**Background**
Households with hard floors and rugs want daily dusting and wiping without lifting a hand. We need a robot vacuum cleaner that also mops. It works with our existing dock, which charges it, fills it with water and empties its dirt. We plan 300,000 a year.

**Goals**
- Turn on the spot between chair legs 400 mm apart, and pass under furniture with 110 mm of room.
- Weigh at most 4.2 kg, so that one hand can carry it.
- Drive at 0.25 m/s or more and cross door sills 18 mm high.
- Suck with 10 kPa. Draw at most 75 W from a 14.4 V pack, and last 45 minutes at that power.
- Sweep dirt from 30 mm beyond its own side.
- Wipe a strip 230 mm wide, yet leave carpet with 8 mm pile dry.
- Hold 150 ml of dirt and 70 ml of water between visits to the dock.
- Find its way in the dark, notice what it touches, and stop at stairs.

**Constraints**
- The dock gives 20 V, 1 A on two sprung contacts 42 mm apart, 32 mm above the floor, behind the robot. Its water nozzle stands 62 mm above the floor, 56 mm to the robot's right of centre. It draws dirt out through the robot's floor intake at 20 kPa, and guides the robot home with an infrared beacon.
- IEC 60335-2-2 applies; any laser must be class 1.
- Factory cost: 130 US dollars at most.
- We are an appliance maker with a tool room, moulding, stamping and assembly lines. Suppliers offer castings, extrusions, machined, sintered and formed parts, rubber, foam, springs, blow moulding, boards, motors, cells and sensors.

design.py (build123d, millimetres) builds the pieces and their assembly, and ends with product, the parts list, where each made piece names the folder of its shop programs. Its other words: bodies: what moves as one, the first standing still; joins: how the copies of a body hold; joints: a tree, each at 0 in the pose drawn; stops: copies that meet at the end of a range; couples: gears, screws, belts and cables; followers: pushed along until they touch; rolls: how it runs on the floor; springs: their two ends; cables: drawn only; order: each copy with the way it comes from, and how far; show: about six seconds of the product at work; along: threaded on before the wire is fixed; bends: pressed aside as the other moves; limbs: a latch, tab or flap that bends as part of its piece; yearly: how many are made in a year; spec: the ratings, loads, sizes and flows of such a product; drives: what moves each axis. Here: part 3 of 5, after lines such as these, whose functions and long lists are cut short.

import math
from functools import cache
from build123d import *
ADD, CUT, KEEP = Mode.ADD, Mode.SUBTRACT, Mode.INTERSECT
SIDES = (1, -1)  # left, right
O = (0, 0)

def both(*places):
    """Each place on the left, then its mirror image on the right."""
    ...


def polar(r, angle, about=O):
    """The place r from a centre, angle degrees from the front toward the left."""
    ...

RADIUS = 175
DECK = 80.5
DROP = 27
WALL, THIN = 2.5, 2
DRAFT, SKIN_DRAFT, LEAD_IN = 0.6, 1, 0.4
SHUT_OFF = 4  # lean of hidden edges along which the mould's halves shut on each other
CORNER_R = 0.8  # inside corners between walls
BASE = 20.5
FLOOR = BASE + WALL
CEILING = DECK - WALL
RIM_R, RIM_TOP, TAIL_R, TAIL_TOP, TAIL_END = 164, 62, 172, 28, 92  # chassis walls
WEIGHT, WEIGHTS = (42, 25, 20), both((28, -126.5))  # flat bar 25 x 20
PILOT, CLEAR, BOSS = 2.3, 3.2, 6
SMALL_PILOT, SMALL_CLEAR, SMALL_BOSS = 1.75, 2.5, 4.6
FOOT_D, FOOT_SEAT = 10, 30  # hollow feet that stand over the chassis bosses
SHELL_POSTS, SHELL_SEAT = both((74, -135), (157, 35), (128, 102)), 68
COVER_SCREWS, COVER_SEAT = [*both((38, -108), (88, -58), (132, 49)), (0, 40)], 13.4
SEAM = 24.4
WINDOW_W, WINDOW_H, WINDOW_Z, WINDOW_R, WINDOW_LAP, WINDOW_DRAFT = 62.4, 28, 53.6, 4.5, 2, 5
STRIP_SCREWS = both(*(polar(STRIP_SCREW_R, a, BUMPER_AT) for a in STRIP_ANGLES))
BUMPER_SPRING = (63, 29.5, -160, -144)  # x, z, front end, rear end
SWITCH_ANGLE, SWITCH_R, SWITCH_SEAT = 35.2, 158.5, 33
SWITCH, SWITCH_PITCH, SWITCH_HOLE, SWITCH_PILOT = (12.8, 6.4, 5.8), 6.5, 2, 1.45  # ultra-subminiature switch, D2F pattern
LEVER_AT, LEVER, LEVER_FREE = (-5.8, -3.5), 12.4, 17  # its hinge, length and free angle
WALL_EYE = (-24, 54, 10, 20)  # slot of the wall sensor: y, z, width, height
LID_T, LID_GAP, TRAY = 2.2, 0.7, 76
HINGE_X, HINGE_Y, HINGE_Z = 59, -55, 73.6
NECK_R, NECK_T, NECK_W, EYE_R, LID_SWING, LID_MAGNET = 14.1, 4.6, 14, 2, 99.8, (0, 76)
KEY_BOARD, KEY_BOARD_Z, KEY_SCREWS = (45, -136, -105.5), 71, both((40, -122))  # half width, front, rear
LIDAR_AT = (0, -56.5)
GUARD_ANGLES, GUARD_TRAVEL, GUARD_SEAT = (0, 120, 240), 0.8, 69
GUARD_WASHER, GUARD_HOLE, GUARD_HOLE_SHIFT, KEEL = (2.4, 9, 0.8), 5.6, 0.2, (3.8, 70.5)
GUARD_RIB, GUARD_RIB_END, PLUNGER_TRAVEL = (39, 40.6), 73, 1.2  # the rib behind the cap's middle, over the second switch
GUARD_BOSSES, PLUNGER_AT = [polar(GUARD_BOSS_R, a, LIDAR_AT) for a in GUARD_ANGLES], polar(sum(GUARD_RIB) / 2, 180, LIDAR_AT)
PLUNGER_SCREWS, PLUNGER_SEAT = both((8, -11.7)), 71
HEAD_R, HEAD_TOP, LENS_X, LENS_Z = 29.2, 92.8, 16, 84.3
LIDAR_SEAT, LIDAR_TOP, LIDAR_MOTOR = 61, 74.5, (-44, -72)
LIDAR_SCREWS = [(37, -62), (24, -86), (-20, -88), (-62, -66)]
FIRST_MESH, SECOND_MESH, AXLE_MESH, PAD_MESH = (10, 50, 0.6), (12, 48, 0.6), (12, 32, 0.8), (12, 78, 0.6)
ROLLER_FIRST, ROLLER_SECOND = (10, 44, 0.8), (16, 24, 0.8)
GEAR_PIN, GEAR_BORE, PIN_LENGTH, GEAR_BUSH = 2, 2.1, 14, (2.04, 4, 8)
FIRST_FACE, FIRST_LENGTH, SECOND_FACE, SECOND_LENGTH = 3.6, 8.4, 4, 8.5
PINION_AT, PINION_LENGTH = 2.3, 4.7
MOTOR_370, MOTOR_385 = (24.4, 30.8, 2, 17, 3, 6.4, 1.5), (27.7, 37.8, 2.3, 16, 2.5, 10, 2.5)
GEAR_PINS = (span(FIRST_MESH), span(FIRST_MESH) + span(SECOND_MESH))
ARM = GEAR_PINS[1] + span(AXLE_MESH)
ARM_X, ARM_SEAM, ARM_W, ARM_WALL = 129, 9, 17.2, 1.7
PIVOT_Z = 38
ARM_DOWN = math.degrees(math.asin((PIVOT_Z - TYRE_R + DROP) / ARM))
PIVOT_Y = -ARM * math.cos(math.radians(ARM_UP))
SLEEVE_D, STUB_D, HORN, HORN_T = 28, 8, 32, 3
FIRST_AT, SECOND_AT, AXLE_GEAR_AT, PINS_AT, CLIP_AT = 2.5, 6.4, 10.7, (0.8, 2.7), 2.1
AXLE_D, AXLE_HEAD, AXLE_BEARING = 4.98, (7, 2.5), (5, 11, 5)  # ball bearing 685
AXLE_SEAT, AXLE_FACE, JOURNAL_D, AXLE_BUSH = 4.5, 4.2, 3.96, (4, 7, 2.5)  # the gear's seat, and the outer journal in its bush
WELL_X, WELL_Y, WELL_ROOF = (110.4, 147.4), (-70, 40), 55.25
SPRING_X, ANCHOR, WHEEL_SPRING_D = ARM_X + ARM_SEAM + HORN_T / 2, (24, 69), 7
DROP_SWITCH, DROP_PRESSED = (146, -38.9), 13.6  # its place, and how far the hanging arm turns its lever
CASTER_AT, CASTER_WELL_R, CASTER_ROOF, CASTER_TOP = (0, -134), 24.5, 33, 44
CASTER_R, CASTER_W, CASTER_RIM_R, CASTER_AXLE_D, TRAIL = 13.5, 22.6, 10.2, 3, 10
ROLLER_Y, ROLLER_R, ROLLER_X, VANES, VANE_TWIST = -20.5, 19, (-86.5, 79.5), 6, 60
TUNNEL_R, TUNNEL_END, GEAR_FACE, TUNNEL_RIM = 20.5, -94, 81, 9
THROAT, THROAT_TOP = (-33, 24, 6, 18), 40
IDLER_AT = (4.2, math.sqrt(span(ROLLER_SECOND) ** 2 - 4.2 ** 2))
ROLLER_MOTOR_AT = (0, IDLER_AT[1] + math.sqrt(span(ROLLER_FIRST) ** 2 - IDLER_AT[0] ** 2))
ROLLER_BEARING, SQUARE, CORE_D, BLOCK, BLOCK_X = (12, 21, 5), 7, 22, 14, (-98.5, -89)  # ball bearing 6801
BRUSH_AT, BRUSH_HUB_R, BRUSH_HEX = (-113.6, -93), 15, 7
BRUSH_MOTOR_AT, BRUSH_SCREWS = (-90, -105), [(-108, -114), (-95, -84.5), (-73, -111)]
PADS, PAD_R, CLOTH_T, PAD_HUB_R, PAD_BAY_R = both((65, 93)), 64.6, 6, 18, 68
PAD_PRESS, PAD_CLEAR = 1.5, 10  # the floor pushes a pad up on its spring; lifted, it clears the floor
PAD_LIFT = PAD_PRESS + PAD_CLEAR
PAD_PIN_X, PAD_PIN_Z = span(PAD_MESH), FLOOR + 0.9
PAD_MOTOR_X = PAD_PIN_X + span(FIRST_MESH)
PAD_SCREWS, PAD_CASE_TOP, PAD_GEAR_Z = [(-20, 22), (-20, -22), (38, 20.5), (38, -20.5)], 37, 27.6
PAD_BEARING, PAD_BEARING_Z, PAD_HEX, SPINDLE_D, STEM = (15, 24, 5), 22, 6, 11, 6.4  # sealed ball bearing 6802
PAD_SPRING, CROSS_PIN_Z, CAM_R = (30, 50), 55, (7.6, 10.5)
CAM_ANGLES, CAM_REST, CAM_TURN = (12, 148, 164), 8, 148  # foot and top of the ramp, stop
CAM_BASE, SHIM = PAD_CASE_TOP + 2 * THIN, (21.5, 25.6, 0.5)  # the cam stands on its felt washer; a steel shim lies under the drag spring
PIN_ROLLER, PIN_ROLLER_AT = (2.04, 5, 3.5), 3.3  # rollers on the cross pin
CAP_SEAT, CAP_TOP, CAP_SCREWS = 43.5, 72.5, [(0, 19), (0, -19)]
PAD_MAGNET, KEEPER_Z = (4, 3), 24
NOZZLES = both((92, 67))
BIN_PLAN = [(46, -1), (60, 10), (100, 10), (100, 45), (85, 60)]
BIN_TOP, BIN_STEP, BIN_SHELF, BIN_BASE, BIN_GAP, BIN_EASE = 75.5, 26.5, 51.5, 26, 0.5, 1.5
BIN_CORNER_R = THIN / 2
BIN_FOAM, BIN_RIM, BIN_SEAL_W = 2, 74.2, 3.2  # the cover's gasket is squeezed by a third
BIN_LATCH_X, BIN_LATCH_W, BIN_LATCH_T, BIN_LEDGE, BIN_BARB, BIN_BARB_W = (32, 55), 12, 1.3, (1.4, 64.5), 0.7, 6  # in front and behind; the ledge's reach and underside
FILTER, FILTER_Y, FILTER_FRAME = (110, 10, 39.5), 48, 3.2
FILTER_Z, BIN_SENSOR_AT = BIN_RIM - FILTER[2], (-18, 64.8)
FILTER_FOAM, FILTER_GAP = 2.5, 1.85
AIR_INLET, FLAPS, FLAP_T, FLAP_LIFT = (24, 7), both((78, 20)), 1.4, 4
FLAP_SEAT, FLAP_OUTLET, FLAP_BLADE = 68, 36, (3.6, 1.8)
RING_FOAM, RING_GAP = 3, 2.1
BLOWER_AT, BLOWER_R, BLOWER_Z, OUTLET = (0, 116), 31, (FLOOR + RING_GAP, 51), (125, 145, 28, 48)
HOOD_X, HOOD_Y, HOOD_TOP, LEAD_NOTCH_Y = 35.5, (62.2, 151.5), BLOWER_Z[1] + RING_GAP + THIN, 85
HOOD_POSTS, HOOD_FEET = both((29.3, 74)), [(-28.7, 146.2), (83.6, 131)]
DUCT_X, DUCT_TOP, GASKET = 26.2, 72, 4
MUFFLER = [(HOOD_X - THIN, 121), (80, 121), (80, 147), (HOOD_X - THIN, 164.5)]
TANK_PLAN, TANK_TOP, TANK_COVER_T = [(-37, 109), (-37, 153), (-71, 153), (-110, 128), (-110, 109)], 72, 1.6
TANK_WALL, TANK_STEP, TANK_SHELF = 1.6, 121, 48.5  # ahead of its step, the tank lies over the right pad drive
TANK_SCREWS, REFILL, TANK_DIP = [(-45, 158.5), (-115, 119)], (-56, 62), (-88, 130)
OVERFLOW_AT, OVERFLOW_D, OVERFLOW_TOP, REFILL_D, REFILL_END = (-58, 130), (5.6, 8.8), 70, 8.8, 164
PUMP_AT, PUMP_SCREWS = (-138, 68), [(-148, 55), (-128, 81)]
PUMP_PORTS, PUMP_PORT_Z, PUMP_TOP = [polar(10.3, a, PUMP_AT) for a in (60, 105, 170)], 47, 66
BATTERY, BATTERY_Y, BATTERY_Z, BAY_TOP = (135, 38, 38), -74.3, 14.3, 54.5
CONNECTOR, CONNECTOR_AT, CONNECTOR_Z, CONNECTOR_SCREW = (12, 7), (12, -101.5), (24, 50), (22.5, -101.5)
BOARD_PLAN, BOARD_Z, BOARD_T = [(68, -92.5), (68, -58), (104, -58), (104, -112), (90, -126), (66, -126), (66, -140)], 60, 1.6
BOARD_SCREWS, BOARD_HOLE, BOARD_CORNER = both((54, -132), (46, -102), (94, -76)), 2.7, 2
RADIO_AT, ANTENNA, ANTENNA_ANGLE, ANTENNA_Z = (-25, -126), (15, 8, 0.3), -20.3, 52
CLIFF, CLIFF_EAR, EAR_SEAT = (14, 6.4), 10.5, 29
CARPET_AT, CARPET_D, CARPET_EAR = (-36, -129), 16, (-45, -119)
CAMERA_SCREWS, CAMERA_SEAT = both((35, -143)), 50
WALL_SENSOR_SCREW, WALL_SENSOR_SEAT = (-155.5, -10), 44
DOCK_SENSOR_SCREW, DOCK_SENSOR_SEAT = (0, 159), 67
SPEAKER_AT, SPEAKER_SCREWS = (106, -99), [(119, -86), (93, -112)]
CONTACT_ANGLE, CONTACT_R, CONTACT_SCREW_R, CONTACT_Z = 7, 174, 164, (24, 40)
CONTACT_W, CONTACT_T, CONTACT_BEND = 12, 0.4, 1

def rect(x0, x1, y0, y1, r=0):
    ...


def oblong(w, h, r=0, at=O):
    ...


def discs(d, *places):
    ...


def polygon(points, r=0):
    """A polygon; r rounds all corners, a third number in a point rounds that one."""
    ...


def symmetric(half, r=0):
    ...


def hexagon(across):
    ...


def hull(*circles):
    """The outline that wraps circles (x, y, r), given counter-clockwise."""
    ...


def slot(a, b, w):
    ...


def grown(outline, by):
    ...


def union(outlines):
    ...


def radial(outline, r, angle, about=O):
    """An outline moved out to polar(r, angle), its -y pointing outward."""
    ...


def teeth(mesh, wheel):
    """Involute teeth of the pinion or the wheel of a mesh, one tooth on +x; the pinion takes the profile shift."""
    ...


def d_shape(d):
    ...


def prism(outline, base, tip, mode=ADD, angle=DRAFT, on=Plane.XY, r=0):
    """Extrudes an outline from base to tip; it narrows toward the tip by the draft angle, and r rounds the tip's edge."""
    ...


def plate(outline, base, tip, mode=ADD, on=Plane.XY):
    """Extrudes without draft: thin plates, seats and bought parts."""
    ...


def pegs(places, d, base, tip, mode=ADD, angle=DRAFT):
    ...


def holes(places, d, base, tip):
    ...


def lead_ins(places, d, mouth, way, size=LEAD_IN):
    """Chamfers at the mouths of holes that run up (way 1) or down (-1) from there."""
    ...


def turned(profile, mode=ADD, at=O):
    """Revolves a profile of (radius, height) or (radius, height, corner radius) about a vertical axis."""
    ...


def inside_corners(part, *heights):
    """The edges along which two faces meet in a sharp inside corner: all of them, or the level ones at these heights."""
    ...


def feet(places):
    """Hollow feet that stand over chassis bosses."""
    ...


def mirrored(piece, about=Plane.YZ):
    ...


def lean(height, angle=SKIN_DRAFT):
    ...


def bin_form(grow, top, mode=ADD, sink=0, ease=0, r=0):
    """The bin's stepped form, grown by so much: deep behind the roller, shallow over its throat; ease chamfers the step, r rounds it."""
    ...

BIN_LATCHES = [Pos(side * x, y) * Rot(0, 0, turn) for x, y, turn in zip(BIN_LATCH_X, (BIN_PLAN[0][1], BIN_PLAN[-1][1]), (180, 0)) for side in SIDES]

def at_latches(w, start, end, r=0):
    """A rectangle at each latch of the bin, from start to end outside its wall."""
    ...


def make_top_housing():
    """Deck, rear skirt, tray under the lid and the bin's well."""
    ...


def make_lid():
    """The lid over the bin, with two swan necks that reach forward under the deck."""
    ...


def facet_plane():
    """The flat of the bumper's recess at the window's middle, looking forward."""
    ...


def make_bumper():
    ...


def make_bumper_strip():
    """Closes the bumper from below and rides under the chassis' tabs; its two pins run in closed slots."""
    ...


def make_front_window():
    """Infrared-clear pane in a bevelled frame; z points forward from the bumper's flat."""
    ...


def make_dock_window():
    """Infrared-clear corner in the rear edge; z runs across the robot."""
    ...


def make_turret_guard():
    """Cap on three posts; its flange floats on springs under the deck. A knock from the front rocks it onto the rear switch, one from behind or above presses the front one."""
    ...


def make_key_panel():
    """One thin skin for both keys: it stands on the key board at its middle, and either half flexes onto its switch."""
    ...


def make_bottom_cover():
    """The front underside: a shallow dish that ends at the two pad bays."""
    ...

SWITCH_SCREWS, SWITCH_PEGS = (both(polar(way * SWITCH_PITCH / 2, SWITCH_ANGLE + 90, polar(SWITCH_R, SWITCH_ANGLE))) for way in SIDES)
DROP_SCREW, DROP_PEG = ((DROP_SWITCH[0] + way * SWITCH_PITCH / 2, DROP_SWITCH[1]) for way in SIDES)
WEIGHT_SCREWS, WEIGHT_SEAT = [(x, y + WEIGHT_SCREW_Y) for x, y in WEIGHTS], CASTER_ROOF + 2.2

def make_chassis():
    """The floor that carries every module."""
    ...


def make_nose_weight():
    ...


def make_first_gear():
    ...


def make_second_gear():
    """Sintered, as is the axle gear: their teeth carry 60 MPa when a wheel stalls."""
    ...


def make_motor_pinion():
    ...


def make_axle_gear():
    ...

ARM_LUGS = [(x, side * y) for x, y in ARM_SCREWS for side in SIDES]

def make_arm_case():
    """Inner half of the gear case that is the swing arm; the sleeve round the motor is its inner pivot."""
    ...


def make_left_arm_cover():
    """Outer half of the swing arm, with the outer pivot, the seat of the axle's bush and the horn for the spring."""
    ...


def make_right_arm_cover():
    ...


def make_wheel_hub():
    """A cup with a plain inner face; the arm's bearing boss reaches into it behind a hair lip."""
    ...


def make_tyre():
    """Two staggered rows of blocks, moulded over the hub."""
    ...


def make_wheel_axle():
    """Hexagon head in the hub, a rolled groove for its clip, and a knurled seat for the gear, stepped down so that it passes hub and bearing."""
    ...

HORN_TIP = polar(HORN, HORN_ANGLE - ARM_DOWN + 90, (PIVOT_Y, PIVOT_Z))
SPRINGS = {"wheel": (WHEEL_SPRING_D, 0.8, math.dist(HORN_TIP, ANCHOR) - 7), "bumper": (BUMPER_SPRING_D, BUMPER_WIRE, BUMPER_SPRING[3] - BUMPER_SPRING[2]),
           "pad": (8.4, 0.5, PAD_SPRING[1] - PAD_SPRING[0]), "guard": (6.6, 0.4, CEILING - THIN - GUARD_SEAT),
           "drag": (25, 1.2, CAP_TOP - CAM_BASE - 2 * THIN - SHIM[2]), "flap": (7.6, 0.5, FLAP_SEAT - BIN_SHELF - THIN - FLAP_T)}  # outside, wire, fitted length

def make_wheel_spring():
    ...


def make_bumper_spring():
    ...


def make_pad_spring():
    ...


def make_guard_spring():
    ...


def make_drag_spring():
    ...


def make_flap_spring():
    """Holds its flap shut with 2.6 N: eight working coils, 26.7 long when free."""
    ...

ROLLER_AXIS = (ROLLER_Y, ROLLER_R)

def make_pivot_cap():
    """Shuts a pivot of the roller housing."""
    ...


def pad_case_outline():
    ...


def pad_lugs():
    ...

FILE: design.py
def make_pad_case():
    _, seat, width = PAD_BEARING
    floor = FLOOR + THIN
    with BuildPart() as p:
        prism(pad_lugs(), PAD_CASE_TOP, PAD_CASE_TOP - THIN)
        prism(pad_case_outline(), PAD_CASE_TOP, FLOOR)
        prism(grown(pad_case_outline(), -1.7), PAD_CASE_TOP, floor, CUT, r=CORNER_R)
        pegs([O], seat + 4, FLOOR, BASE + 0.1)
        pegs([O], seat + 4, floor, PAD_BEARING_Z + width)
        fillet(inside_corners(p.part, floor), CORNER_R)
        holes([O], seat - 0.04, PAD_BEARING_Z, PAD_BEARING_Z + width)
        holes([O], seat - 5, BASE, PAD_BEARING_Z)
        pegs([(PAD_PIN_X, 0)], 5, floor, PAD_GEAR_Z - 0.15)
        pegs([(PAD_MOTOR_X, 0)], 3.6, floor, PAD_CASE_TOP + THIN - PINION_AT - PINION_LENGTH - 0.4)  # keeps the pinion on its shaft
        holes([(PAD_PIN_X, 0)], GEAR_PIN - 0.02, PAD_PIN_Z, PAD_GEAR_Z)
        lead_ins([O], seat - 0.04, PAD_BEARING_Z + width, -1)
        lead_ins([(PAD_PIN_X, 0)], GEAR_PIN - 0.02, PAD_GEAR_Z - 0.15, -1, 0.3)
        holes(PAD_SCREWS, CLEAR, PAD_CASE_TOP - THIN, PAD_CASE_TOP)
    return p.part


def make_pad_case_cover():
    top = PAD_CASE_TOP + THIN
    with BuildPart() as p:
        plate(pad_case_outline() + pad_lugs(), PAD_CASE_TOP, top)
        pegs([O], PAD_BEARING[0] + 4, PAD_CASE_TOP, PAD_GEAR_Z + 6.6)
        pegs([(PAD_PIN_X, 0)], 6, PAD_CASE_TOP, PAD_GEAR_Z + FIRST_LENGTH + 0.15)
        pegs(CAP_SCREWS, SMALL_BOSS + 0.2, top, CAP_SEAT)
        holes(CAP_SCREWS, SMALL_PILOT, PAD_CASE_TOP, CAP_SEAT)
        holes([O], PAD_BEARING[0] + 0.3, PAD_GEAR_Z, top)
        holes([(PAD_PIN_X, 0)], GEAR_PIN + 0.06, PAD_GEAR_Z, PAD_PIN_Z + PIN_LENGTH + 0.2)
        lead_ins([O], PAD_BEARING[0] + 0.3, PAD_GEAR_Z + 6.6, 1, 0.3)
        lead_ins([(PAD_PIN_X, 0)], GEAR_PIN + 0.06, PAD_GEAR_Z + FIRST_LENGTH + 0.15, 1, 0.3)
        holes([(PAD_MOTOR_X, 0)], MOTOR_370[5] + 0.1, PAD_CASE_TOP, top)
        holes([(PAD_MOTOR_X, side * MOTOR_370[3] / 2) for side in SIDES], 3.3, PAD_CASE_TOP, top)
        holes(PAD_SCREWS, CLEAR, PAD_CASE_TOP, top)
    return p.part


def make_pad_gear():
    """Gear on a tube, in whose two slots the rollers of the spindle's cross pin rise and fall, so that the pad floats while it is driven."""
    r, shoulder, top = PAD_BEARING[0] / 2, PAD_BEARING_Z + PAD_BEARING[2], CROSS_PIN_Z + PAD_LIFT + 2.5
    rim, bore = PAD_MESH[2] * (PAD_MESH[1] / 2 - 1.6) - 1.8, SPINDLE_D / 2 + 0.1
    with BuildPart() as p:
        plate(teeth(PAD_MESH, True), PAD_GEAR_Z, PAD_GEAR_Z + 4.2)
        turned([(0, PAD_GEAR_Z + 4.2), (0, PAD_GEAR_Z + THIN), (rim - 0.2, PAD_GEAR_Z + THIN, CORNER_R), (rim, PAD_GEAR_Z + 4.2)], CUT)
        turned([(0, BASE + 0.6), (r - 0.3, BASE + 0.6), (r + 0.02, PAD_BEARING_Z), (r + 0.02, shoulder), (r + 1.1, shoulder), (r + 1.1, PAD_GEAR_Z + 1), (r + 1, PAD_GEAR_Z + 6.4), (r, PAD_GEAR_Z + 6.4), (r - 0.35, top), (0, top)])
        fillet(inside_corners(p.part, PAD_GEAR_Z + THIN), CORNER_R)
        fillet(inside_corners(p.part, PAD_GEAR_Z), CORNER_R / 2)
        pegs([O], 2 * bore + 0.3, BASE, PAD_SPRING[1], CUT)
        pegs([O], 2 * bore, top, PAD_SPRING[1] + THIN, CUT)
        holes([O], STEM + 0.2, PAD_SPRING[1], top)
        prism(oblong(20, PIN_ROLLER[1] + 0.6), top, CROSS_PIN_Z - PIN_ROLLER[1] / 2 - 0.3, CUT)
    return p.part


def make_pad_spindle():
    """Hexagon socket for the pad, with a steel screw in its end for the pad's magnet, and a stem for the cross pin."""
    seat, head = PAD_SPRING[0], KEEPER_Z + 2.4
    with BuildPart() as p:
        pegs([O], SPINDLE_D + 0.1, 12, seat)
        pegs([O], STEM + 0.3, seat, CROSS_PIN_Z + 3)
        prism(hexagon(PAD_HEX + 0.35), 12, head, CUT)
        holes([O], PILOT, head, head + 7.3)
        pegs([O], 3, CROSS_PIN_Z + 3, head + 8.8, CUT)
        plate(discs(GEAR_PIN - 0.05, (0, CROSS_PIN_Z)), -5, 5, CUT, Plane.YZ)
    return p.part


@cache
def make_left_lift_cam():
    """A sleeve with two helical ramps between stops. It stands on the felt drag washer, which the load on the ramps presses too, so the cross pin runs up when the pad turns backward."""
    (inner, outer), base, low = CAM_R, CAM_BASE, CROSS_PIN_Z - GEAR_PIN / 2
    foot, crest, stop = CAM_ANGLES
    top = low + PAD_LIFT + 3
    sector = lambda a, b: polygon([polar(r, angle + 90) for r, angle in ((inner - 1.5, a), (outer + 2, a), (outer + 2, (a + b) / 2), (outer + 2, b), (inner - 1.5, b))])
    with BuildPart() as above:
        ramp = Face.make_surface_from_curves(*[Rot(0, 0, foot) * Edge.make_helix(PAD_LIFT * 360 / (crest - foot), PAD_LIFT, r, (0, 0, low)) for r in (inner - 1.5, outer + 2)])
        add(Solid.extrude(ramp, (0, 0, 20)))
        plate(sector(0, foot), low, top + 1)
        plate(sector(crest, stop), low + PAD_LIFT, top + 1)
        plate(polygon([(0, low), (0.01, low - 0.01), (0.01, top + 1), (-0.15, top + 1)]), inner - 1, outer + 1, on=Plane.YZ)
    with BuildPart() as p:
        turned([(inner, base), (outer + 3.5, base), (outer + 3.5, base + THIN), (outer, base + THIN), (outer - 0.3, top), (inner + 0.3, top)])
        add([Rot(0, 0, angle) * above.part for angle in (0, 180)], mode=CUT)
    return p.part


def make_right_lift_cam():
    return mirrored(make_left_lift_cam(), Plane.XZ)


def make_drag_washer():
    with BuildPart() as p:
        plate(discs(2 * CAM_R[1] + 7) - discs(2 * CAM_R[0] + 1.8), 0, THIN)
    return p.part


def make_cam_cap():
    """Holds the drag spring down and carries the lift sensor."""
    r = SPRINGS["drag"][0] / 2 + 0.6
    with BuildPart() as p:
        plate(discs(2 * r + 5) + slot(*CAP_SCREWS, 6.4) - discs(SMALL_CLEAR, *CAP_SCREWS), CAP_SEAT, CAP_SEAT + THIN)
        pegs([O], 2 * r + 3.6, CAP_SEAT + THIN, CAP_TOP)
        prism(discs(2 * r), CAP_SEAT, CAP_TOP - THIN, CUT, r=CORNER_R)
        plate(oblong(6.2, 4.2), CAP_TOP - THIN, CAP_TOP, CUT)
    return p.part


def make_pad_mount():
    """Ribbed disc with a white centre and a hexagon shaft; water from the nozzle runs along a dam and through a ring of holes."""
    face, centre, drip = CLOTH_T - PAD_PRESS, 2.5 - PAD_PRESS, math.dist(PADS[0], NOZZLES[0])
    top, web, neck = face + THIN, centre + THIN, 11.7
    with BuildPart() as p:
        turned([(0, centre), (PAD_HUB_R - 0.2, centre, 1), (PAD_HUB_R, face), (PAD_R - 3, face), (PAD_R - 3.2, top + 1), (PAD_R - 4.8, top + 1), (PAD_R - 5, top),
                (drip + 4.3, top), (drip + 4.2, top + 1), (drip + 3, top + 1), (drip + 2.9, top), (PAD_HUB_R - 2, top), (PAD_HUB_R - 2.2, web), (0, web)])
        prism(union(radial(oblong(1.2, PAD_R - 6), PAD_R / 2 - 1, a) for a in range(30, 390, 60)), face, top + 1)
        prism(union(radial(oblong(1.2, PAD_HUB_R - 3), PAD_HUB_R / 2 + 0.5, a) for a in range(30, 390, 60)), face, web)
        holes([polar(drip, a) for a in range(0, 360, 20)], 5, face, top)
        pegs([O], SPINDLE_D - 1, web, neck)
        prism(hexagon(PAD_HEX + 0.15), neck, KEEPER_Z - 0.2)
        pegs([O], 3, centre, KEEPER_Z - 5, CUT)  # the shaft is cored from the centre
        holes([O], PAD_MAGNET[0] + 0.08, KEEPER_Z, KEEPER_Z - PAD_MAGNET[1])
    return p.part


def make_mop_cloth():
    with BuildPart() as p:
        plate(discs(2 * PAD_R) - discs(2 * PAD_HUB_R + 1), 0, CLOTH_T)
    return p.part


# ---------------------------------------------------------------- bin and air path
def make_dust_bin():
    (w, depth, _), floor, rear = FILTER, BIN_BASE + THIN, BIN_PLAN[-1][1] - 1.2
    spread = lean(BIN_RIM - floor, DRAFT)
    half, front = w / 2 + FILTER_GAP - spread, FILTER_Y - depth / 2 - FILTER_GAP + spread
    with BuildPart() as p:
        bin_form(0, BIN_RIM, r=BIN_CORNER_R)
        chamfer(p.faces().sort_by(Axis.Z)[0].edges(), THIN)
        bin_form(-THIN, BIN_RIM, CUT, r=BIN_CORNER_R + THIN)
        # the filter's chamber; no notch is left from which a crack could start when the bin is knocked out
        prism(rect(-half - 2.3, half + 2.3, front - 2.3, rear) - rect(-half, half, front, rear + 1), floor, BIN_RIM)
        fillet(inside_corners(p.part), BIN_CORNER_R)
        # the inlet's collar, the air inlets, ledges for the cover's latches and for the filter, and the window to the duct
        prism(grown(rect(*THROAT, 3), 2.6), BIN_SHELF + THIN, BIN_SHELF + 8)
        fillet(inside_corners(p.part, BIN_SHELF + THIN), CORNER_R)
        prism(grown(rect(*THROAT, 3), 1), BIN_SHELF, BIN_SHELF + 8, CUT)
        plate(union(oblong(*AIR_INLET, 2, place) for place in FLAPS), BIN_SHELF, BIN_SHELF + THIN, CUT)
        prism(at_latches(8, -1, BIN_LEDGE[0] + 0.1), BIN_RIM, BIN_LEDGE[1])
        prism(rect(2 - w / 2, w / 2 - 2, front - 4, front + 2), BIN_RIM, FILTER_Z + FILTER_FRAME, CUT)
        prism(union(rect(side * 44, side * 45.6, front - 1, rear) for side in SIDES), floor, FILTER_Z)
        fillet([edge for edge in inside_corners(p.part) if edge.bounding_box().min.Z < FILTER_Z - 1], CORNER_R)
        prism(union(rect(side * 44.1, side * 45.5, 2 * FILTER_Y - front, rear) for side in SIDES), FILTER_Z, FILTER_Z + FILTER_FRAME)
        prism(rect(GASKET - DUCT_X, DUCT_X - GASKET, HOOD_TOP, DUCT_TOP - GASKET, 1), -rear - 2, 3 - rear, CUT, on=Plane.XZ)
    return p.part

def make_bin_cover():
    """Comes off for emptying and washing: four latches hold it on its gasket, and two pockets take finger and thumb."""
    plan, top = symmetric(BIN_PLAN, 5), BIN_TOP + THIN
    (reach, ledge), w, t = BIN_LEDGE, BIN_LATCH_W, BIN_LATCH_T
    arm, barb, chamber = reach + 0.2, reach - BIN_BARB, FILTER[0] / 2 + FILTER_GAP + 1.6
    grips = lambda grow: union(oblong(22 + 2 * grow, 16 + 2 * grow, 5 + grow, at) for at in both((26, 27)))
    with BuildPart() as latch:
        prism(rect(-w / 2, w / 2, arm - 2, arm + 5), BIN_TOP, ledge - 4.5, angle=SHUT_OFF)
        plate(polygon([(arm, BIN_TOP), (arm + 0.15, ledge - 2.5), (arm + 1.4, ledge - 4.5), (arm + t + 1.4, ledge - 4.5), (arm + t + 0.15, ledge - 2.2), (arm + t, BIN_TOP)]), -w, w, KEEP, Plane.YZ)
        plate(polygon([(barb, ledge), (barb, ledge - 0.4), (arm + 0.3, ledge - 2.4), (arm + 0.3, ledge)]), -BIN_BARB_W / 2, BIN_BARB_W / 2, on=Plane.YZ)
    with BuildPart() as window:
        # the mould reaches each barb through the cover
        prism(rect(-BIN_BARB_W / 2, BIN_BARB_W / 2, barb - 0.1, arm + 1), ledge, top, angle=-SHUT_OFF)
        plate(polygon([(-2, top), (-2, ledge), (arm + 0.2, ledge), (arm + 0.3, top)]), -w, w, KEEP, Plane.YZ)
    with BuildPart() as p:
        plate(plan + at_latches(w, -1, arm + t), BIN_TOP, top)
        add([place * latch.part for place in BIN_LATCHES])
        add([place * window.part for place in BIN_LATCHES], mode=CUT)
        # a stiffening skirt, and two ribs that find the filter's chamber
        skirt = grown(plan, -BIN_SEAL_W - 0.2) - grown(plan, -BIN_SEAL_W - 1.6) - oblong(2 * chamber + 3, 30, 0, (0, FILTER_Y))
        prism(skirt + union(rect(side * chamber, side * (chamber + 1.4), FILTER_Y - 7.5, FILTER_Y - 3.5) for side in SIDES), BIN_TOP, BIN_TOP - 5)
        prism(grips(THIN), BIN_TOP, BIN_TOP - 9, angle=3)
        fillet(inside_corners(p.part, BIN_TOP), 0.5)
        prism(grips(0), top, BIN_TOP - 7, CUT, 3, r=BIN_CORNER_R)
    return p.part


def make_bin_gasket():
    """Glued under the cover; it seals the rim, and with its bar the top of the filter."""
    plan, half = symmetric(BIN_PLAN, 5), FILTER[0] / 2 + 0.5
    inside = grown(plan, -BIN_SEAL_W)
    with BuildPart() as p:
        plate(plan - (inside - rect(-half - 4, half + 4, FILTER_Y - 2, 80)) - (inside & rect(-half, half, FILTER_Y + 2, 80)), 0, BIN_FOAM)
    return p.part


def make_air_flap():
    """A sprung plate: shut against the robot's own 12 kPa, it lifts under the dock's 20 kPa and lets air sweep the bin."""
    (w, t), top = FLAP_BLADE, FLAP_SEAT - BIN_SHELF - THIN - FLAP_LIFT - 0.6
    with BuildPart() as p:
        prism(oblong(AIR_INLET[0] + 4, AIR_INLET[1] + 3.4, 2), 0, FLAP_T)
        prism(oblong(w + 2.8, t + 2.6, 1.8), FLAP_T, top)
        prism(oblong(w + 0.4, t + 0.4), top, FLAP_T, CUT)
    return p.part


def make_flap_hood():
    """Welded over an air flap: it guides the flap, seats its spring, and leads the air down behind the step to the bin's floor."""
    room, shelf = rect(-15.2, 15.2, -5.9, 15, 1.5), BIN_SHELF + THIN
    with BuildPart() as p:
        prism(grown(room, 1.4), FLAP_OUTLET, FLAP_SEAT + 1.4, r=CORNER_R + 1.4)
        prism(room, FLAP_OUTLET, FLAP_SEAT, CUT, r=CORNER_R)
        # its foot follows the rounded step, and clears the fillet at the bin's front wall
        prism(rect(-25, 25, -15, BIN_STEP + THIN + 0.45 - FLAPS[0][1]), FLAP_OUTLET, shelf, CUT, SKIN_DRAFT, r=BIN_CORNER_R + THIN)
        plate(polygon([(-6.6, shelf), (-8.6, shelf + 2), (-8.6, shelf)]), -20, 20, CUT, Plane.YZ)
        prism(oblong(6, FLAP_BLADE[1] + 0.2), FLAP_SEAT, FLAP_SEAT - 0.4)
        prism(oblong(*FLAP_BLADE), FLAP_SEAT - 0.4, shelf + FLAP_T + FLAP_LIFT)
    return p.part


DUCT_FRONT = HOOD_Y[0] + lean(HOOD_TOP - FLOOR, DRAFT)


def duct_plan():
    return rect(-DUCT_X, DUCT_X, DUCT_FRONT, BLOWER_AT[1]) + discs(2 * DUCT_X, BLOWER_AT)


def make_fan_hood():
    """Clamps the blower between its two foam rings; the muffler chamber lies beside it."""
    (front, rear), x = HOOD_Y, HOOD_X
    plan = polygon([(-x, front, 3.5), (x, front, 3.5), (x, rear, 3.5), (-x, rear, 30)])
    muffler = polygon(MUFFLER)
    y0, y1, _, top = OUTLET
    with BuildPart() as p:
        prism(plan, FLOOR, HOOD_TOP)
        prism(muffler, FLOOR, HOOD_TOP)
        prism(grown(plan, -THIN), FLOOR, HOOD_TOP - THIN, CUT)
        prism(grown(muffler, -THIN), FLOOR, HOOD_TOP - THIN, CUT)
        fillet(inside_corners(p.part), CORNER_R)
        feet(HOOD_FEET)
        prism(rect(x - 4, x + 1.5, y0 - 3, y1 + 3), FLOOR, top + 2.8, CUT)
        prism(exhaust_place() * oblong(36, 10), FLOOR, HOOD_TOP - 4, CUT, SHUT_OFF)
        prism(oblong(6, 2.4, 0, (-x, LEAD_NOTCH_Y)), FLOOR + 10, FLOOR, CUT, -SHUT_OFF)
        plate(grown(duct_plan(), -1.9) - grown(duct_plan(), -3.1) - rect(-x, x, front, front + 8), HOOD_TOP, HOOD_TOP + 1.5)  # tongue of the duct's weld
        holes([BLOWER_AT], 36, HOOD_TOP - THIN, HOOD_TOP)
        holes(HOOD_POSTS, CLEAR, HOOD_TOP - THIN, HOOD_TOP)
    return p.part


def make_suction_duct():
    """Welded onto the hood; it leads from the gasket to the blower's inlet."""
    with BuildPart() as p:
        prism(duct_plan(), HOOD_TOP, DUCT_TOP)
        prism(grown(duct_plan(), -1.8), HOOD_TOP, DUCT_TOP - 1.8, CUT)
        fillet(inside_corners(p.part), CORNER_R)
        prism(rect(GASKET - DUCT_X, DUCT_X - GASKET, DUCT_FRONT - 2, DUCT_FRONT + 4), HOOD_TOP, DUCT_TOP - GASKET, CUT, SHUT_OFF)
    return p.part


def exhaust_place():
    """The middle of the muffler's rear wall; y points out through it."""
    (x0, y0), (x1, y1) = MUFFLER[3], MUFFLER[2]
    return Pos((x0 + x1) / 2 + 0.5, (y0 + y1) / 2 - 0.2) * Rot(0, 0, math.degrees(math.atan2(y1 - y0, x1 - x0)))


def make_muffler_foam():
    with BuildPart() as p:
        plate(oblong(38, HOOD_TOP - THIN - FLOOR, 1), 0, 4)
    return p.part


def make_hood_gasket():
    """A closed ring between the bin's rear wall and the duct; it also holds the bin in its well."""
    outline = rect(-DUCT_X, DUCT_X, -GASKET, DUCT_TOP - HOOD_TOP)
    with BuildPart() as p:
        plate(outline - grown(outline, -GASKET), 0, GASKET)
    return p.part


def make_blower_ring():
    with BuildPart() as p:
        plate(discs(2 * BLOWER_R - 4) - discs(38), 0, RING_FOAM)
    return p.part


def make_outlet_collar():
    y0, y1, z0, z1 = OUTLET
    with BuildPart() as p:
        plate(rect(y0 - 3.5, y1 + 3.5, FLOOR - 0.7, z1 + 3.4, 0.5) - rect(y0, y1, z0, z1, 1), 0, 3)
    return p.part


# ---------------------------------------------------------------- water
def tank_plan():
    return polygon(TANK_PLAN, 3)


def make_water_tank():
    """Holds 80 ml. A standpipe vents it, and leads what the dock fills too much through the chassis onto the right pad."""
    bore, pipe = OVERFLOW_D
    step = lambda by: polygon([(0, FLOOR), (TANK_STEP + by + lean(TANK_SHELF - FLOOR), FLOOR), (TANK_STEP + by, TANK_SHELF + by, CORNER_R + by), (0, TANK_SHELF + by)])
    with BuildPart() as room:
        prism(grown(tank_plan(), -TANK_WALL), TANK_TOP, FLOOR + THIN)
        plate(step(TANK_WALL), -RADIUS, 0, CUT, Plane.YZ)
    with BuildPart() as p:
        plate(tank_plan() + slot(TANK_SCREWS[0], (TANK_SCREWS[0][0], 150), 7.4) + slot(TANK_SCREWS[1], (-106, 124.5), 7.4), TANK_TOP, TANK_TOP - THIN)
        prism(tank_plan(), TANK_TOP - THIN, FLOOR + 0.3)
        plate(step(0), -RADIUS, 0, CUT, Plane.YZ)
        add(room.part, mode=CUT)
        pegs([OVERFLOW_AT], pipe, FLOOR + THIN, OVERFLOW_TOP)
        pegs([OVERFLOW_AT], pipe, FLOOR + 0.3, BASE - 1)
        pegs([OVERFLOW_AT], bore, BASE - 1, OVERFLOW_TOP, CUT)
        holes(TANK_SCREWS, CLEAR, TANK_TOP - THIN, TANK_TOP)
        plate(discs(7, REFILL), -160, -148, CUT, Plane.XZ)
    return p.part


def make_tank_cover():
    with BuildPart() as p:
        plate(tank_plan() - discs(3.1, TANK_DIP), 0, TANK_COVER_T)
        plate(grown(tank_plan(), -1.8) - grown(tank_plan(), -2.9), 0, -2)
    return p.part


# ---------------------------------------------------------------- electrics
def make_charging_contact():
    """Charging contact; its outer face lies in y = 0, its top in z = 0."""
    t, r, reach, height = CONTACT_T, CONTACT_BEND, CONTACT_R - CONTACT_SCREW_R + 4, CONTACT_Z[1] - CONTACT_Z[0]
    with BuildPart() as p:
        plate(polygon([(0, -height), (0, 0, r + t), (-reach, 0), (-reach, -t), (-t, -t, r), (-t, -height)]), -CONTACT_W / 2, CONTACT_W / 2, on=Plane.YZ)
        holes([(0, CONTACT_SCREW_R - CONTACT_R)], SMALL_CLEAR, -t, 0)
    return p.part


def make_battery_pad():
    with BuildPart() as p:
        plate(oblong(22, 28, 2), 0, 1.8)
    return p.part


def make_main_board():
    with BuildPart() as p:
        plate(symmetric(BOARD_PLAN, BOARD_CORNER) - discs(BOARD_HOLE, *BOARD_SCREWS), 0, BOARD_T)
    return p.part


def make_key_board():
    half, front, rear = KEY_BOARD
    with BuildPart() as p:
        plate(rect(-half, half, front, rear, BOARD_CORNER) - discs(BOARD_HOLE, *KEY_SCREWS), 0, BOARD_T)
    return p.part


# ---------------------------------------------------------------- standard and bought parts
def pan_screw(d, length, head, high, point):
    with BuildPart() as p:
        turned([(0, -length), (d * (0.1 if point else 0.38), -length), (d / 2, -length + (0.8 if point else 0.12) * d), (d / 2, 0), (head / 2, 0), (head / 2, high * 0.55), (head * 0.32, high), (0, high)])
        plate(oblong(head * 0.52, head * 0.13) + oblong(head * 0.13, head * 0.52), high, high * 0.45, CUT)
    return p.part


def make_tapping_screw(d, length):
    return pan_screw(d, length, *{1.8: (3.6, 1.4), 2.2: (4.2, 1.8), 2.9: (5.5, 2.4), 3.5: (7, 2.6)}[d], True)


def make_machine_screw(d, length):
    return pan_screw(d, length, *{2.5: (5, 2.1), 3: (5.6, 2.4)}[d], False)


def make_dowel(d, length):
    with BuildPart() as p:
        turned([(0, 0), (d * 0.4, 0), (d / 2, d / 10), (d / 2, length - d / 10), (d * 0.4, length), (0, length)])
    return p.part


def make_knurled_pin(d, length, start, end):
    with BuildPart() as p:
        add(make_dowel(d, length))
        plate(union(radial(polygon([(0, d / 16), (-d / 12, -0.05), (d / 12, -0.05)]), d / 2, a) for a in range(0, 360, 30)), start, end, CUT)
    return p.part


def make_ring(bore, outside, width):
    with BuildPart() as p:
        plate(discs(outside) - discs(bore) if bore else discs(outside), 0, width)
    return p.part


def make_bush(bore, outside, width):
    """Sintered bronze, with chamfered ends."""
    r, c = outside / 2, 0.3
    with BuildPart() as p:
        turned([(bore / 2, 0), (r - c, 0), (r, c), (r, width - c), (r - c, width), (bore / 2, width)])
    return p.part


def make_bearing_rings(bore, outside, width):
    race = bore + 0.32 * (outside - bore)
    return make_ring(bore, race, width), make_ring(race + 0.1, outside, width)


def make_e_clip():
    """DIN 6799, 4; it opens toward +y."""
    with BuildPart() as p:
        plate(discs(9) - discs(4) - polygon([(1.67, 0), (1.67, 1.1), (3, 5), (-3, 5), (-1.67, 1.1), (-1.67, 0)]), 0, 0.7)
    return p.part


def make_motor(motor, encoder=False):
    """Can of a brushed motor, face at z = 0, its two tapped holes on y; the encoder's board sits on the tail."""
    d, length, shaft, pitch, thread, boss, high = motor
    with BuildPart() as p:
        turned([(0, -length), (d / 2, -length, 1), (d / 2, 0, 1), (boss / 2, 0), (boss / 2, high - LEAD_IN), (boss / 2 - LEAD_IN, high), (0, high)])
        plate(union(oblong(2, 0.5, 0, (0, side * (d / 2 - 3))) for side in SIDES), -length, -length - 2.5)
        if encoder:
            plate(discs(d - 1), -length - 1.4, -length - 2.6)
            plate(oblong(3.5, 9, 0, (9, 0)), -length - 2.6, -length - 6)
        holes([O], shaft + 0.06, high, -length - 3)
        holes([(0, side * pitch / 2) for side in SIDES], thread, 0, -4)
    return p.part


def make_rotor(motor, reach, encoder=False):
    """The shaft with its flat, and the encoder's magnet disc."""
    length, shaft = motor[1:3]
    with BuildPart() as p:
        plate(discs(shaft), -length - 0.5, reach - 5.4)
        plate(d_shape(shaft), reach - 5.4, reach)
        if encoder:
            plate(discs(shaft), -length, -length - 3)
            plate(discs(12), -length - 2.8, -length - 5.4)
        else:
            plate(discs(shaft + 2), -length - 0.1, -length - 0.8)
    return p.part


def make_brush_gearmotor():
    body = hull((*BRUSH_AT, 13), (*BRUSH_MOTOR_AT, 14))
    middle = tuple((a + b) / 2 for a, b in zip(BRUSH_AT, BRUSH_MOTOR_AT))
    with BuildPart() as p:
        plate(body, FLOOR + 0.1, 36)
        plate(union(slot(at, middle, 7) for at in BRUSH_SCREWS) - discs(CLEAR, *BRUSH_SCREWS), FOOT_SEAT, FOOT_SEAT + THIN)
        holes(BRUSH_SCREWS, 6.8, FLOOR, FOOT_SEAT)
        holes(BRUSH_SCREWS, 6.8, FOOT_SEAT + THIN, 36)
        holes(BRUSH_SCREWS, CLEAR, FLOOR, 36)
        plate(discs(24.4, BRUSH_MOTOR_AT), 36, 54.5)
        plate(discs(16, BRUSH_AT), FLOOR + 0.1, BASE - 0.5)
        holes([BRUSH_AT], 8.1, BASE - 1, 33)
    return p.part


def make_brush_output():
    with BuildPart() as p:
        plate(hexagon(BRUSH_HEX), 13, 18.7)
        plate(discs(8), 18.7, 32.9)
        holes([O], 2.5, 13, 21)
    return p.part


def make_lidar_base():
    with BuildPart() as p:
        plate(hull((*LIDAR_AT, 31), (*LIDAR_MOTOR, 12.5)), LIDAR_SEAT, LIDAR_TOP)
        plate(union(slot(at, LIDAR_MOTOR if at[0] < -50 else LIDAR_AT, 6.4) for at in LIDAR_SCREWS) - discs(SMALL_CLEAR, *LIDAR_SCREWS), LIDAR_SEAT, LIDAR_SEAT + THIN)
        holes(LIDAR_SCREWS, 5.4, LIDAR_SEAT + THIN, LIDAR_TOP)
        holes(LIDAR_SCREWS, SMALL_CLEAR, LIDAR_SEAT, LIDAR_TOP)
        holes(GUARD_BOSSES, 10.6, LIDAR_SEAT, LIDAR_TOP)
        plate(discs(22, LIDAR_MOTOR), LIDAR_SEAT, BAY_TOP + 0.6)
        holes([LIDAR_AT], 30.1, LIDAR_TOP, LIDAR_SEAT + 3)
    return p.part


def make_lidar_head():
    with BuildPart() as p:
        turned([(0, LIDAR_SEAT + 3.1), (15, LIDAR_SEAT + 3.1), (15, LIDAR_TOP + 0.3), (HEAD_R, LIDAR_TOP + 0.3), (HEAD_R, HEAD_TOP, 1.5), (0, HEAD_TOP)])
        plate(discs(7.4, (-LENS_X, LENS_Z)) + oblong(18, 9, 3.5, (LENS_X - 5, LENS_Z)), 40, 20, CUT, Plane.XZ)
    return p.part


def make_lidar_lens():
    with BuildPart() as p:
        turned([(0, 0), (3, 0), (3, 1.8, 1.4), (0, 1.8)])
    return p.part


def make_blower():
    """Volute about z, inlet on top, outlet toward +x."""
    (z0, z1), (y0, y1, low, high) = BLOWER_Z, OUTLET
    mouth = rect(y0 - BLOWER_AT[1], y1 - BLOWER_AT[1], low, high, 1)
    with BuildPart() as p:
        turned([(0, z0), (BLOWER_R, z0, 2), (BLOWER_R, z1, 2), (17, z1), (17, z1 + 4), (0, z1 + 4)])
        plate(mouth, 0, HOOD_X + 4, on=Plane.YZ)
        turned([(1.55, z0 + 4), (1.55, z0 + 12), (14, z0 + 12), (14, z0 + 3), (BLOWER_R - 2, z0 + 3), (BLOWER_R - 2, z1 - 2), (14.5, z1 - 2), (14.5, z1 + 4), (0, z1 + 4), (0, z0 + 4)], CUT)
        plate(grown(mouth, -1.5), 16, HOOD_X + 4, CUT, Plane.YZ)
    return p.part


def make_impeller():
    z = BLOWER_Z[0] + 12.2
    with BuildPart() as p:
        turned([(0, BLOWER_Z[0] + 4.1), (1.5, BLOWER_Z[0] + 4.1), (1.5, z), (24, z), (24, z + 1), (6, z + 1), (2, z + 7), (0, z + 7)])
        plate(union(Rot(0, 0, a) * Pos(15.5, 0) * Rot(0, 0, 40) * oblong(17, 0.8) for a in range(0, 360, 40)), z + 1, BLOWER_Z[1] - 2.4)
    return p.part


def make_pump():
    with BuildPart() as p:
        plate(discs(24, PUMP_AT), FLOOR + 0.3, 42)
        plate(discs(17, PUMP_AT), 42, PUMP_TOP)
        plate(slot(*PUMP_SCREWS, 7) - discs(CLEAR, *PUMP_SCREWS), FOOT_SEAT, FOOT_SEAT + THIN)
        plate(discs(2.2, *PUMP_PORTS), 42, PUMP_PORT_Z)
    return p.part


def make_dip_tube():
    """z = 0 lies on the tank's cover; the barb points forward."""
    with BuildPart() as p:
        plate(discs(3.14), FLOOR + 3 - TANK_TOP - TANK_COVER_T, 0)
        plate(discs(5), 0, 3.8)
        plate(discs(2.2, (0, 1.9)), 0, 7, on=Plane.XZ)
        holes([O], 1.4, -TANK_TOP, 2.6)
        plate(discs(1.2, (0, 1.9)), 0, 7, CUT, Plane.XZ)
    return p.part


def make_refill_valve():
    """Duckbill with a funnel for the dock's nozzle; its slit opens only inward, and its rim seals in the shell's hole. z points rearward from the tank's wall."""
    r, end = REFILL_D / 2, REFILL_END - TANK_PLAN[1][1]
    with BuildPart() as p:
        turned([(0, -8), (0.8, -8), (3.7, -2.6), (3.7, 0), (r, 0), (r, end), (r - 0.9, end), (2.1, 0), (2.1, -2.6), (0, -6.8)])
    return p.part


def make_switch():
    w, d, h = SWITCH
    with BuildPart() as p:
        plate(oblong(w, d) - discs(SWITCH_HOLE, *both((SWITCH_PITCH / 2, 0))), 0, h)
        plate(discs(1.4, LEVER_AT), 0, h)
        plate(discs(1.5, LEVER_AT), 0.95, h - 0.95, CUT)
        holes([LEVER_AT], 0.66, 0, h)
    return p.part


def make_switch_lever():
    """Hinged at its origin."""
    h = SWITCH[2]
    with BuildPart() as p:
        plate(rect(0, LEVER, -0.15, 0.15) + discs(1.2), 1, h - 1)
        plate(discs(0.6), 0, h)
    return p.part


def sensor(body, z0, z1, screws, seat, toward):
    """A sensor's case with a lug for each screw."""
    with BuildPart() as p:
        plate(body, z0, z1)
        plate(union(slot(at, toward, 5.4) for at in screws) - discs(SMALL_CLEAR, *screws), seat, seat + 1.5)
    return p.part


def make_guard_switch():
    """It hangs under two bosses of the deck, its plunger upward."""
    x, y = PLUNGER_AT
    with BuildPart() as p:
        add(sensor(rect(x - 4, x + 4, y - 2.8, y + 7.7), PLUNGER_SEAT - 4.5, PLUNGER_SEAT + 0.5, PLUNGER_SCREWS, PLUNGER_SEAT - 1.5, (x, PLUNGER_SCREWS[0][1])))
        holes([PLUNGER_AT], 2.1, PLUNGER_SEAT + 0.5, GUARD_RIB_END - 4 - PLUNGER_TRAVEL)
    return p.part


def make_bin_sensor():
    """Hall switch; it feels the magnet in the filter, and so both bin and filter."""
    with BuildPart() as p:
        plate(oblong(10, 3.4, 0.5), 0, 2.5)
    return p.part


def make_antenna():
    """A film on the inside of the chassis' rim."""
    w, h, t = ANTENNA
    wall = lambda z: RIM_R - 2.4 - lean(RIM_TOP - z, DRAFT)
    low, high = ANTENNA_Z, ANTENNA_Z + h
    with BuildPart() as p:
        turned([(wall(low), low), (wall(high), high), (wall(high) - t, high), (wall(low) - t, low)])
        plate(radial(oblong(w, 10), RIM_R - 2.4, ANTENNA_ANGLE), low, high, KEEP)
    return p.part


def make_cliff_sensor():
    return sensor(oblong(*CLIFF), BASE, EAR_SEAT + 0.2, [(CLIFF_EAR, 0)], EAR_SEAT, (5, 0))


def make_carpet_sensor():
    return sensor(discs(CARPET_D, CARPET_AT), BASE - 3, 33, [CARPET_EAR], EAR_SEAT, CARPET_AT)


def make_obstacle_sensor():
    with BuildPart() as p:
        add(sensor(rect(-29, 29, -160, -142, 2), 42, 65, CAMERA_SCREWS, CAMERA_SEAT, (0, -152)))
        plate(discs(9, (0, WINDOW_Z)) + discs(6, *both((20, WINDOW_Z))), 160, 161.2, on=Plane.XZ)
    return p.part


def make_wall_sensor():
    y, z, w, h = WALL_EYE
    return sensor(rect(-167, -151, y - w / 2 - 1, y + w / 2 + 1, 1), WALL_SENSOR_SEAT + 0.1, z + h / 2, [WALL_SENSOR_SCREW], WALL_SENSOR_SEAT, (-155.5, y + w / 2 + 2))


def make_dock_sensor():
    return sensor(rect(-5, 5, 163, 170, 1), DOCK_SENSOR_SEAT, 76, [DOCK_SENSOR_SCREW], DOCK_SENSOR_SEAT, (0, 166))


def make_speaker():
    return sensor(discs(28, SPEAKER_AT), FLOOR + 0.1, 32, SPEAKER_SCREWS, EAR_SEAT, SPEAKER_AT)


def make_lift_sensor():
    with BuildPart() as p:
        plate(oblong(12, 9, 1), 0, 2.5)
        plate(oblong(6, 4), 0, -1.8)
    return p.part


def make_battery():
    """Eight 18650 cells, 4S2P, in a sleeve."""
    length, w, h = BATTERY
    with BuildPart() as p:
        plate(oblong(w, h, 8, (0, h / 2)), -length / 2, length / 2, on=Plane.YZ)
    return p.part


def make_battery_connector():
    """The pack's plug, latched in its socket."""
    return sensor(oblong(*CONNECTOR, 0, CONNECTOR_AT), CONNECTOR_Z[0], CONNECTOR_Z[1] + 1.5, [CONNECTOR_SCREW], CONNECTOR_Z[1], CONNECTOR_AT)


def make_filter_seal():
    """Foam round the filter's ends and foot."""
    w, depth, h = FILTER
    with BuildPart() as p:
        prism(oblong(w + 2 * FILTER_FOAM, depth + 2 * FILTER_FOAM, 2), h, 0)
        plate(oblong(w, depth), 0, h, CUT)
        plate(oblong(2 * w, 3 * depth) - oblong(2 * w, depth - 4), FILTER_FRAME, h, CUT)
    return p.part


def make_filter():
    """Pleated media in a plastic frame, with a tab in front under which a finger hooks."""
    w, depth, h = FILTER
    with BuildPart() as p:
        plate(oblong(w, depth), 0, h)
        for y in (depth / 2, -depth / 2):
            plate(union(polygon([(x - 1.7, y), (x, y - 4), (x + 1.7, y), (x, y + 4)]) for x in range(-50, 51, 4)), FILTER_FRAME, h - 5, CUT)
        plate(rect(-10, 10, 0, -depth / 2 - 14, 3), h - 3, h - 1.2)
    return p.part


# ---------------------------------------------------------------- places
def meshed(turn, mesh, bearing=0):
    """How far a wheel is turned to mesh with a pinion, from which it lies toward bearing."""
    return bearing + 180 - 180 / mesh[1] - (turn - bearing) * mesh[0] / mesh[1]


def at(place, z, turn=0):
    return Pos(*place, z) * Rot(0, 0, turn)


def axis_frame(origin, z_dir, x_dir=None):
    return BODY * Plane(origin, x_dir=x_dir, z_dir=z_dir).location


BODY, FLIP = Pos(0, 0, DROP), Rot(180, 0, 0)
ARMS = [axis_frame((side * ARM_X, PIVOT_Y, PIVOT_Z), (side, 0, 0), Vector(0, 1, 0).rotate(Axis.X, -ARM_DOWN)) for side in SIDES]
WHEELS = [arm * Pos(ARM, 0) for arm in ARMS]
FIRST_TURN = meshed(0, FIRST_MESH)
SECOND_TURN = meshed(FIRST_TURN, SECOND_MESH)
DRIVES = [BODY * at(pad, 0, 90 - 90 * side) for pad, side in zip(PADS, SIDES)]
PAD_FIRST_TURN = meshed(0, FIRST_MESH, 180)
SPINDLES = [drive * Rot(0, 0, meshed(PAD_FIRST_TURN, PAD_MESH, 180)) for drive in DRIVES]
PAD_MOTORS = [drive * Pos(PAD_MOTOR_X, 0, PAD_CASE_TOP + THIN) * FLIP for drive in DRIVES]
GEAR_CASE = axis_frame((GEAR_FACE, *ROLLER_AXIS), (1, 0, 0), (0, 1, 0))
IDLER_TURN = meshed(0, ROLLER_FIRST, math.degrees(math.atan2(IDLER_AT[1] - ROLLER_MOTOR_AT[1], IDLER_AT[0])))
ROLLER = GEAR_CASE * Rot(0, 0, meshed(IDLER_TURN, ROLLER_SECOND, math.degrees(math.atan2(-IDLER_AT[1], -IDLER_AT[0]))))
ROLLER_END = ROLLER * Pos(0, 0, ROLLER_X[0] - GEAR_FACE)
CASTER, BRUSH, LIDAR = (BODY * Pos(*place) for place in (CASTER_AT, BRUSH_AT, LIDAR_AT))
CASTER_AXLE = CASTER * Pos(0, -TRAIL, CASTER_R) * Rot(0, 90, 0)
SWITCHES = [BODY * at(polar(SWITCH_R, side * SWITCH_ANGLE), SWITCH_SEAT, side * SWITCH_ANGLE) for side in SIDES] + [BODY * at(place, WELL_ROOF + THIN) for place in both(DROP_SWITCH)]
for k in (1, 2):  # turned over: the bumper's levers point outward, the wheels' inward
    SWITCHES[k] *= Pos(0, 0, SWITCH[2]) * Rot(0, 180, 0)
LEVER_PRESSED = (0, 0, DROP_PRESSED, DROP_PRESSED)
LEVERS = [place * at(LEVER_AT, 0, pressed - LEVER_FREE) for place, pressed in zip(SWITCHES, LEVER_PRESSED)]
SPRING_WAY = (Vector(0, *ANCHOR) - Vector(0, *HORN_TIP)).normalized()
WHEEL_SPRINGS = [axis_frame(Vector(side * SPRING_X, *HORN_TIP) + SPRING_WAY * 3.5, SPRING_WAY) for side in SIDES]
CONTACTS = [BODY * at(polar(CONTACT_R, 180 - side * CONTACT_ANGLE), CONTACT_Z[1], -side * CONTACT_ANGLE) for side in SIDES]
FILTER_SEAT = BODY * Pos(0, FILTER_Y, FILTER_Z)


def down(places, z, frame=BODY):
    return [frame * at(place, z) for place in places]


def up(places, z):
    return [BODY * at(place, z) * FLIP for place in places]


if __name__ == "__main__":
    screw, long_screw = make_tapping_screw(2.9, 9.5), make_tapping_screw(2.9, 13)
    small_screw, arm_screw, motor_screw = make_tapping_screw(2.2, 6.5), make_tapping_screw(2.2, 9.5), make_machine_screw(3, 5)
    pin, knurled_pin, washer, magnet = make_dowel(GEAR_PIN, PIN_LENGTH), make_knurled_pin(GEAR_PIN, 20, 7, 13), make_ring(*GUARD_WASHER), make_ring(0, *PAD_MAGNET)
    clip, switch_screw, keeper_screw, drag_spring, bush = make_e_clip(), make_tapping_screw(1.8, 10), make_tapping_screw(2.9, 6.5), make_drag_spring(), make_bush(*GEAR_BUSH)
    weight, weight_screw, axle_bush, shim, pin_roller = make_nose_weight(), make_tapping_screw(3.5, 32), make_bush(*AXLE_BUSH), make_ring(*SHIM), make_ring(*PIN_ROLLER)
    air_flap, flap_spring, flap_hood = make_air_flap(), make_flap_spring(), make_flap_hood()
    axle_inner, axle_outer = make_bearing_rings(*AXLE_BEARING)
    pad_inner, pad_outer = make_bearing_rings(*PAD_BEARING)
    roller_inner, roller_outer = make_bearing_rings(*ROLLER_BEARING)
    wheel_motor, wheel_rotor = make_motor(MOTOR_370, True), make_rotor(MOTOR_370, PINION_AT + PINION_LENGTH, True)
    pad_motor, pad_rotor = make_motor(MOTOR_370), make_rotor(MOTOR_370, PINION_AT + PINION_LENGTH)
    roller_motor_screw = make_machine_screw(2.5, 5)
    pinion, first_gear, second_gear, axle_gear = make_motor_pinion(), make_first_gear(), make_second_gear(), make_axle_gear()
    arm_case, hub, tyre, axle, wheel_spring = make_arm_case(), make_wheel_hub(), make_tyre(), make_wheel_axle(), make_wheel_spring()
    pad_case, pad_cover, pad_gear, spindle, pad_spring = make_pad_case(), make_pad_case_cover(), make_pad_gear(), make_pad_spindle(), make_pad_spring()
    drag_washer, cam_cap, lift_sensor, pad_mount, cloth = make_drag_washer(), make_cam_cap(), make_lift_sensor(), make_pad_mount(), make_mop_cloth()
    switch, lever, cliff_sensor, lens, contact = make_switch(), make_switch_lever(), make_cliff_sensor(), make_lidar_lens(), make_charging_contact()
    bumper_spring, guard_spring, pivot_cap, blower_ring, battery_pad = make_bumper_spring(), make_guard_spring(), make_pivot_cap(), make_blower_ring(), make_battery_pad()
    assembly = Compound(children=[
        BODY * make_chassis(),  # Chassis-1
        BODY * make_top_housing(),  # Top housing-1
        BODY * make_bottom_cover(),  # Bottom cover-1
        *[place * weight for place in down(WEIGHTS, WEIGHT_SEAT)],  # Nose weight
        *[place * weight_screw for place in down(WEIGHT_SCREWS, WEIGHT_SEAT + WEIGHT[2])],  # Weight screw
        BODY * make_lid(),  # Lid-1
        *[axis_frame((side * HINGE_X - 10, HINGE_Y, HINGE_Z), (1, 0, 0)) * knurled_pin for side in SIDES],  # Hinge pin
        BODY * at(LID_MAGNET, CEILING - 3) * make_ring(0, 6, 3),  # Lid magnet-1
        BODY * at(LID_MAGNET, CEILING) * make_ring(0, 10, DECK - LID_T - CEILING),  # Lid keeper-1

        *[place * screw for place in up(SHELL_POSTS, SHELL_SEAT - THIN)],  # Shell screw
        *[place * screw for place in up(COVER_SCREWS, COVER_SEAT)],  # Cover screw
        axis_frame((0, 0, 0), (1, 0, 0), (0, 1, 0)) * make_dock_window(),  # Dock window-1
        BODY * make_key_panel(),  # Key panel-1
        BODY * at(O, KEY_BOARD_Z) * make_key_board(),  # Key board-1
        *[place * small_screw for place in up(KEY_SCREWS, KEY_BOARD_Z)],  # Key board screw
        BODY * make_turret_guard(),  # Turret guard-1
        *[place * guard_spring for place in down(GUARD_BOSSES, GUARD_SEAT)],  # Guard spring
        *[place * washer for place in up(GUARD_BOSSES, GUARD_SEAT)],  # Guard washer
        *[place * small_screw for place in up(GUARD_BOSSES, GUARD_SEAT - GUARD_WASHER[2])],  # Guard screw
        BODY * make_guard_switch(),  # Guard switch-1
        BODY * at(PLUNGER_AT, GUARD_RIB_END - 4) * make_dowel(2, 4),  # Guard plunger-1
        *[place * small_screw for place in up(PLUNGER_SCREWS, PLUNGER_SEAT - 1.5)],  # Guard switch screw
        BODY * make_bumper(),  # Bumper-1
        BODY * make_bumper_strip(),  # Bumper strip-1
        BODY * facet_plane().location * make_front_window(),  # Front window-1
        *[place * small_screw for place in up(STRIP_SCREWS, SEAM - THIN)],  # Strip screw
        *[axis_frame((side * BUMPER_SPRING[0], BUMPER_SPRING[2], BUMPER_SPRING[1]), (0, 1, 0)) * bumper_spring for side in SIDES],  # Bumper spring
        *[place * switch for place in SWITCHES],  # Switch
        *[place * lever for place in LEVERS],  # Switch lever
        *[place * switch_screw for place in down(SWITCH_SCREWS, SWITCH_SEAT + SWITCH[2]) + down(both(DROP_SCREW), WELL_ROOF + THIN + SWITCH[2])],  # Switch screw
        *[arm * arm_case for arm in ARMS],  # Arm case
        ARMS[0] * make_left_arm_cover(),  # Left arm cover-1
        ARMS[1] * make_right_arm_cover(),  # Right arm cover-1
        *[place * arm_screw for arm in ARMS for place in down(ARM_LUGS, ARM_SEAM + HORN_T, arm)],  # Arm screw
        *[arm * wheel_motor for arm in ARMS],  # Wheel motor
        *[arm * wheel_rotor for arm in ARMS],  # Wheel rotor
        *[motor * Pos(0, side * MOTOR_370[3] / 2, THIN) * motor_screw for motor in ARMS + PAD_MOTORS for side in SIDES],  # Motor screw
        *[motor * at(O, PINION_AT) * pinion for motor in ARMS + PAD_MOTORS],  # Motor pinion
        *[arm * Pos(x, 0, z) * pin for arm in ARMS for x, z in zip(GEAR_PINS, PINS_AT)],  # Gear pin
        *[drive * Pos(PAD_PIN_X, 0, PAD_PIN_Z) * pin for drive in DRIVES],  # Gear pin
        *[arm * at((GEAR_PINS[0], 0), FIRST_AT, FIRST_TURN) * first_gear for arm in ARMS],  # First gear
        *[drive * at((PAD_PIN_X, 0), PAD_GEAR_Z + FIRST_LENGTH, PAD_FIRST_TURN) * FLIP * first_gear for drive in DRIVES],  # First gear
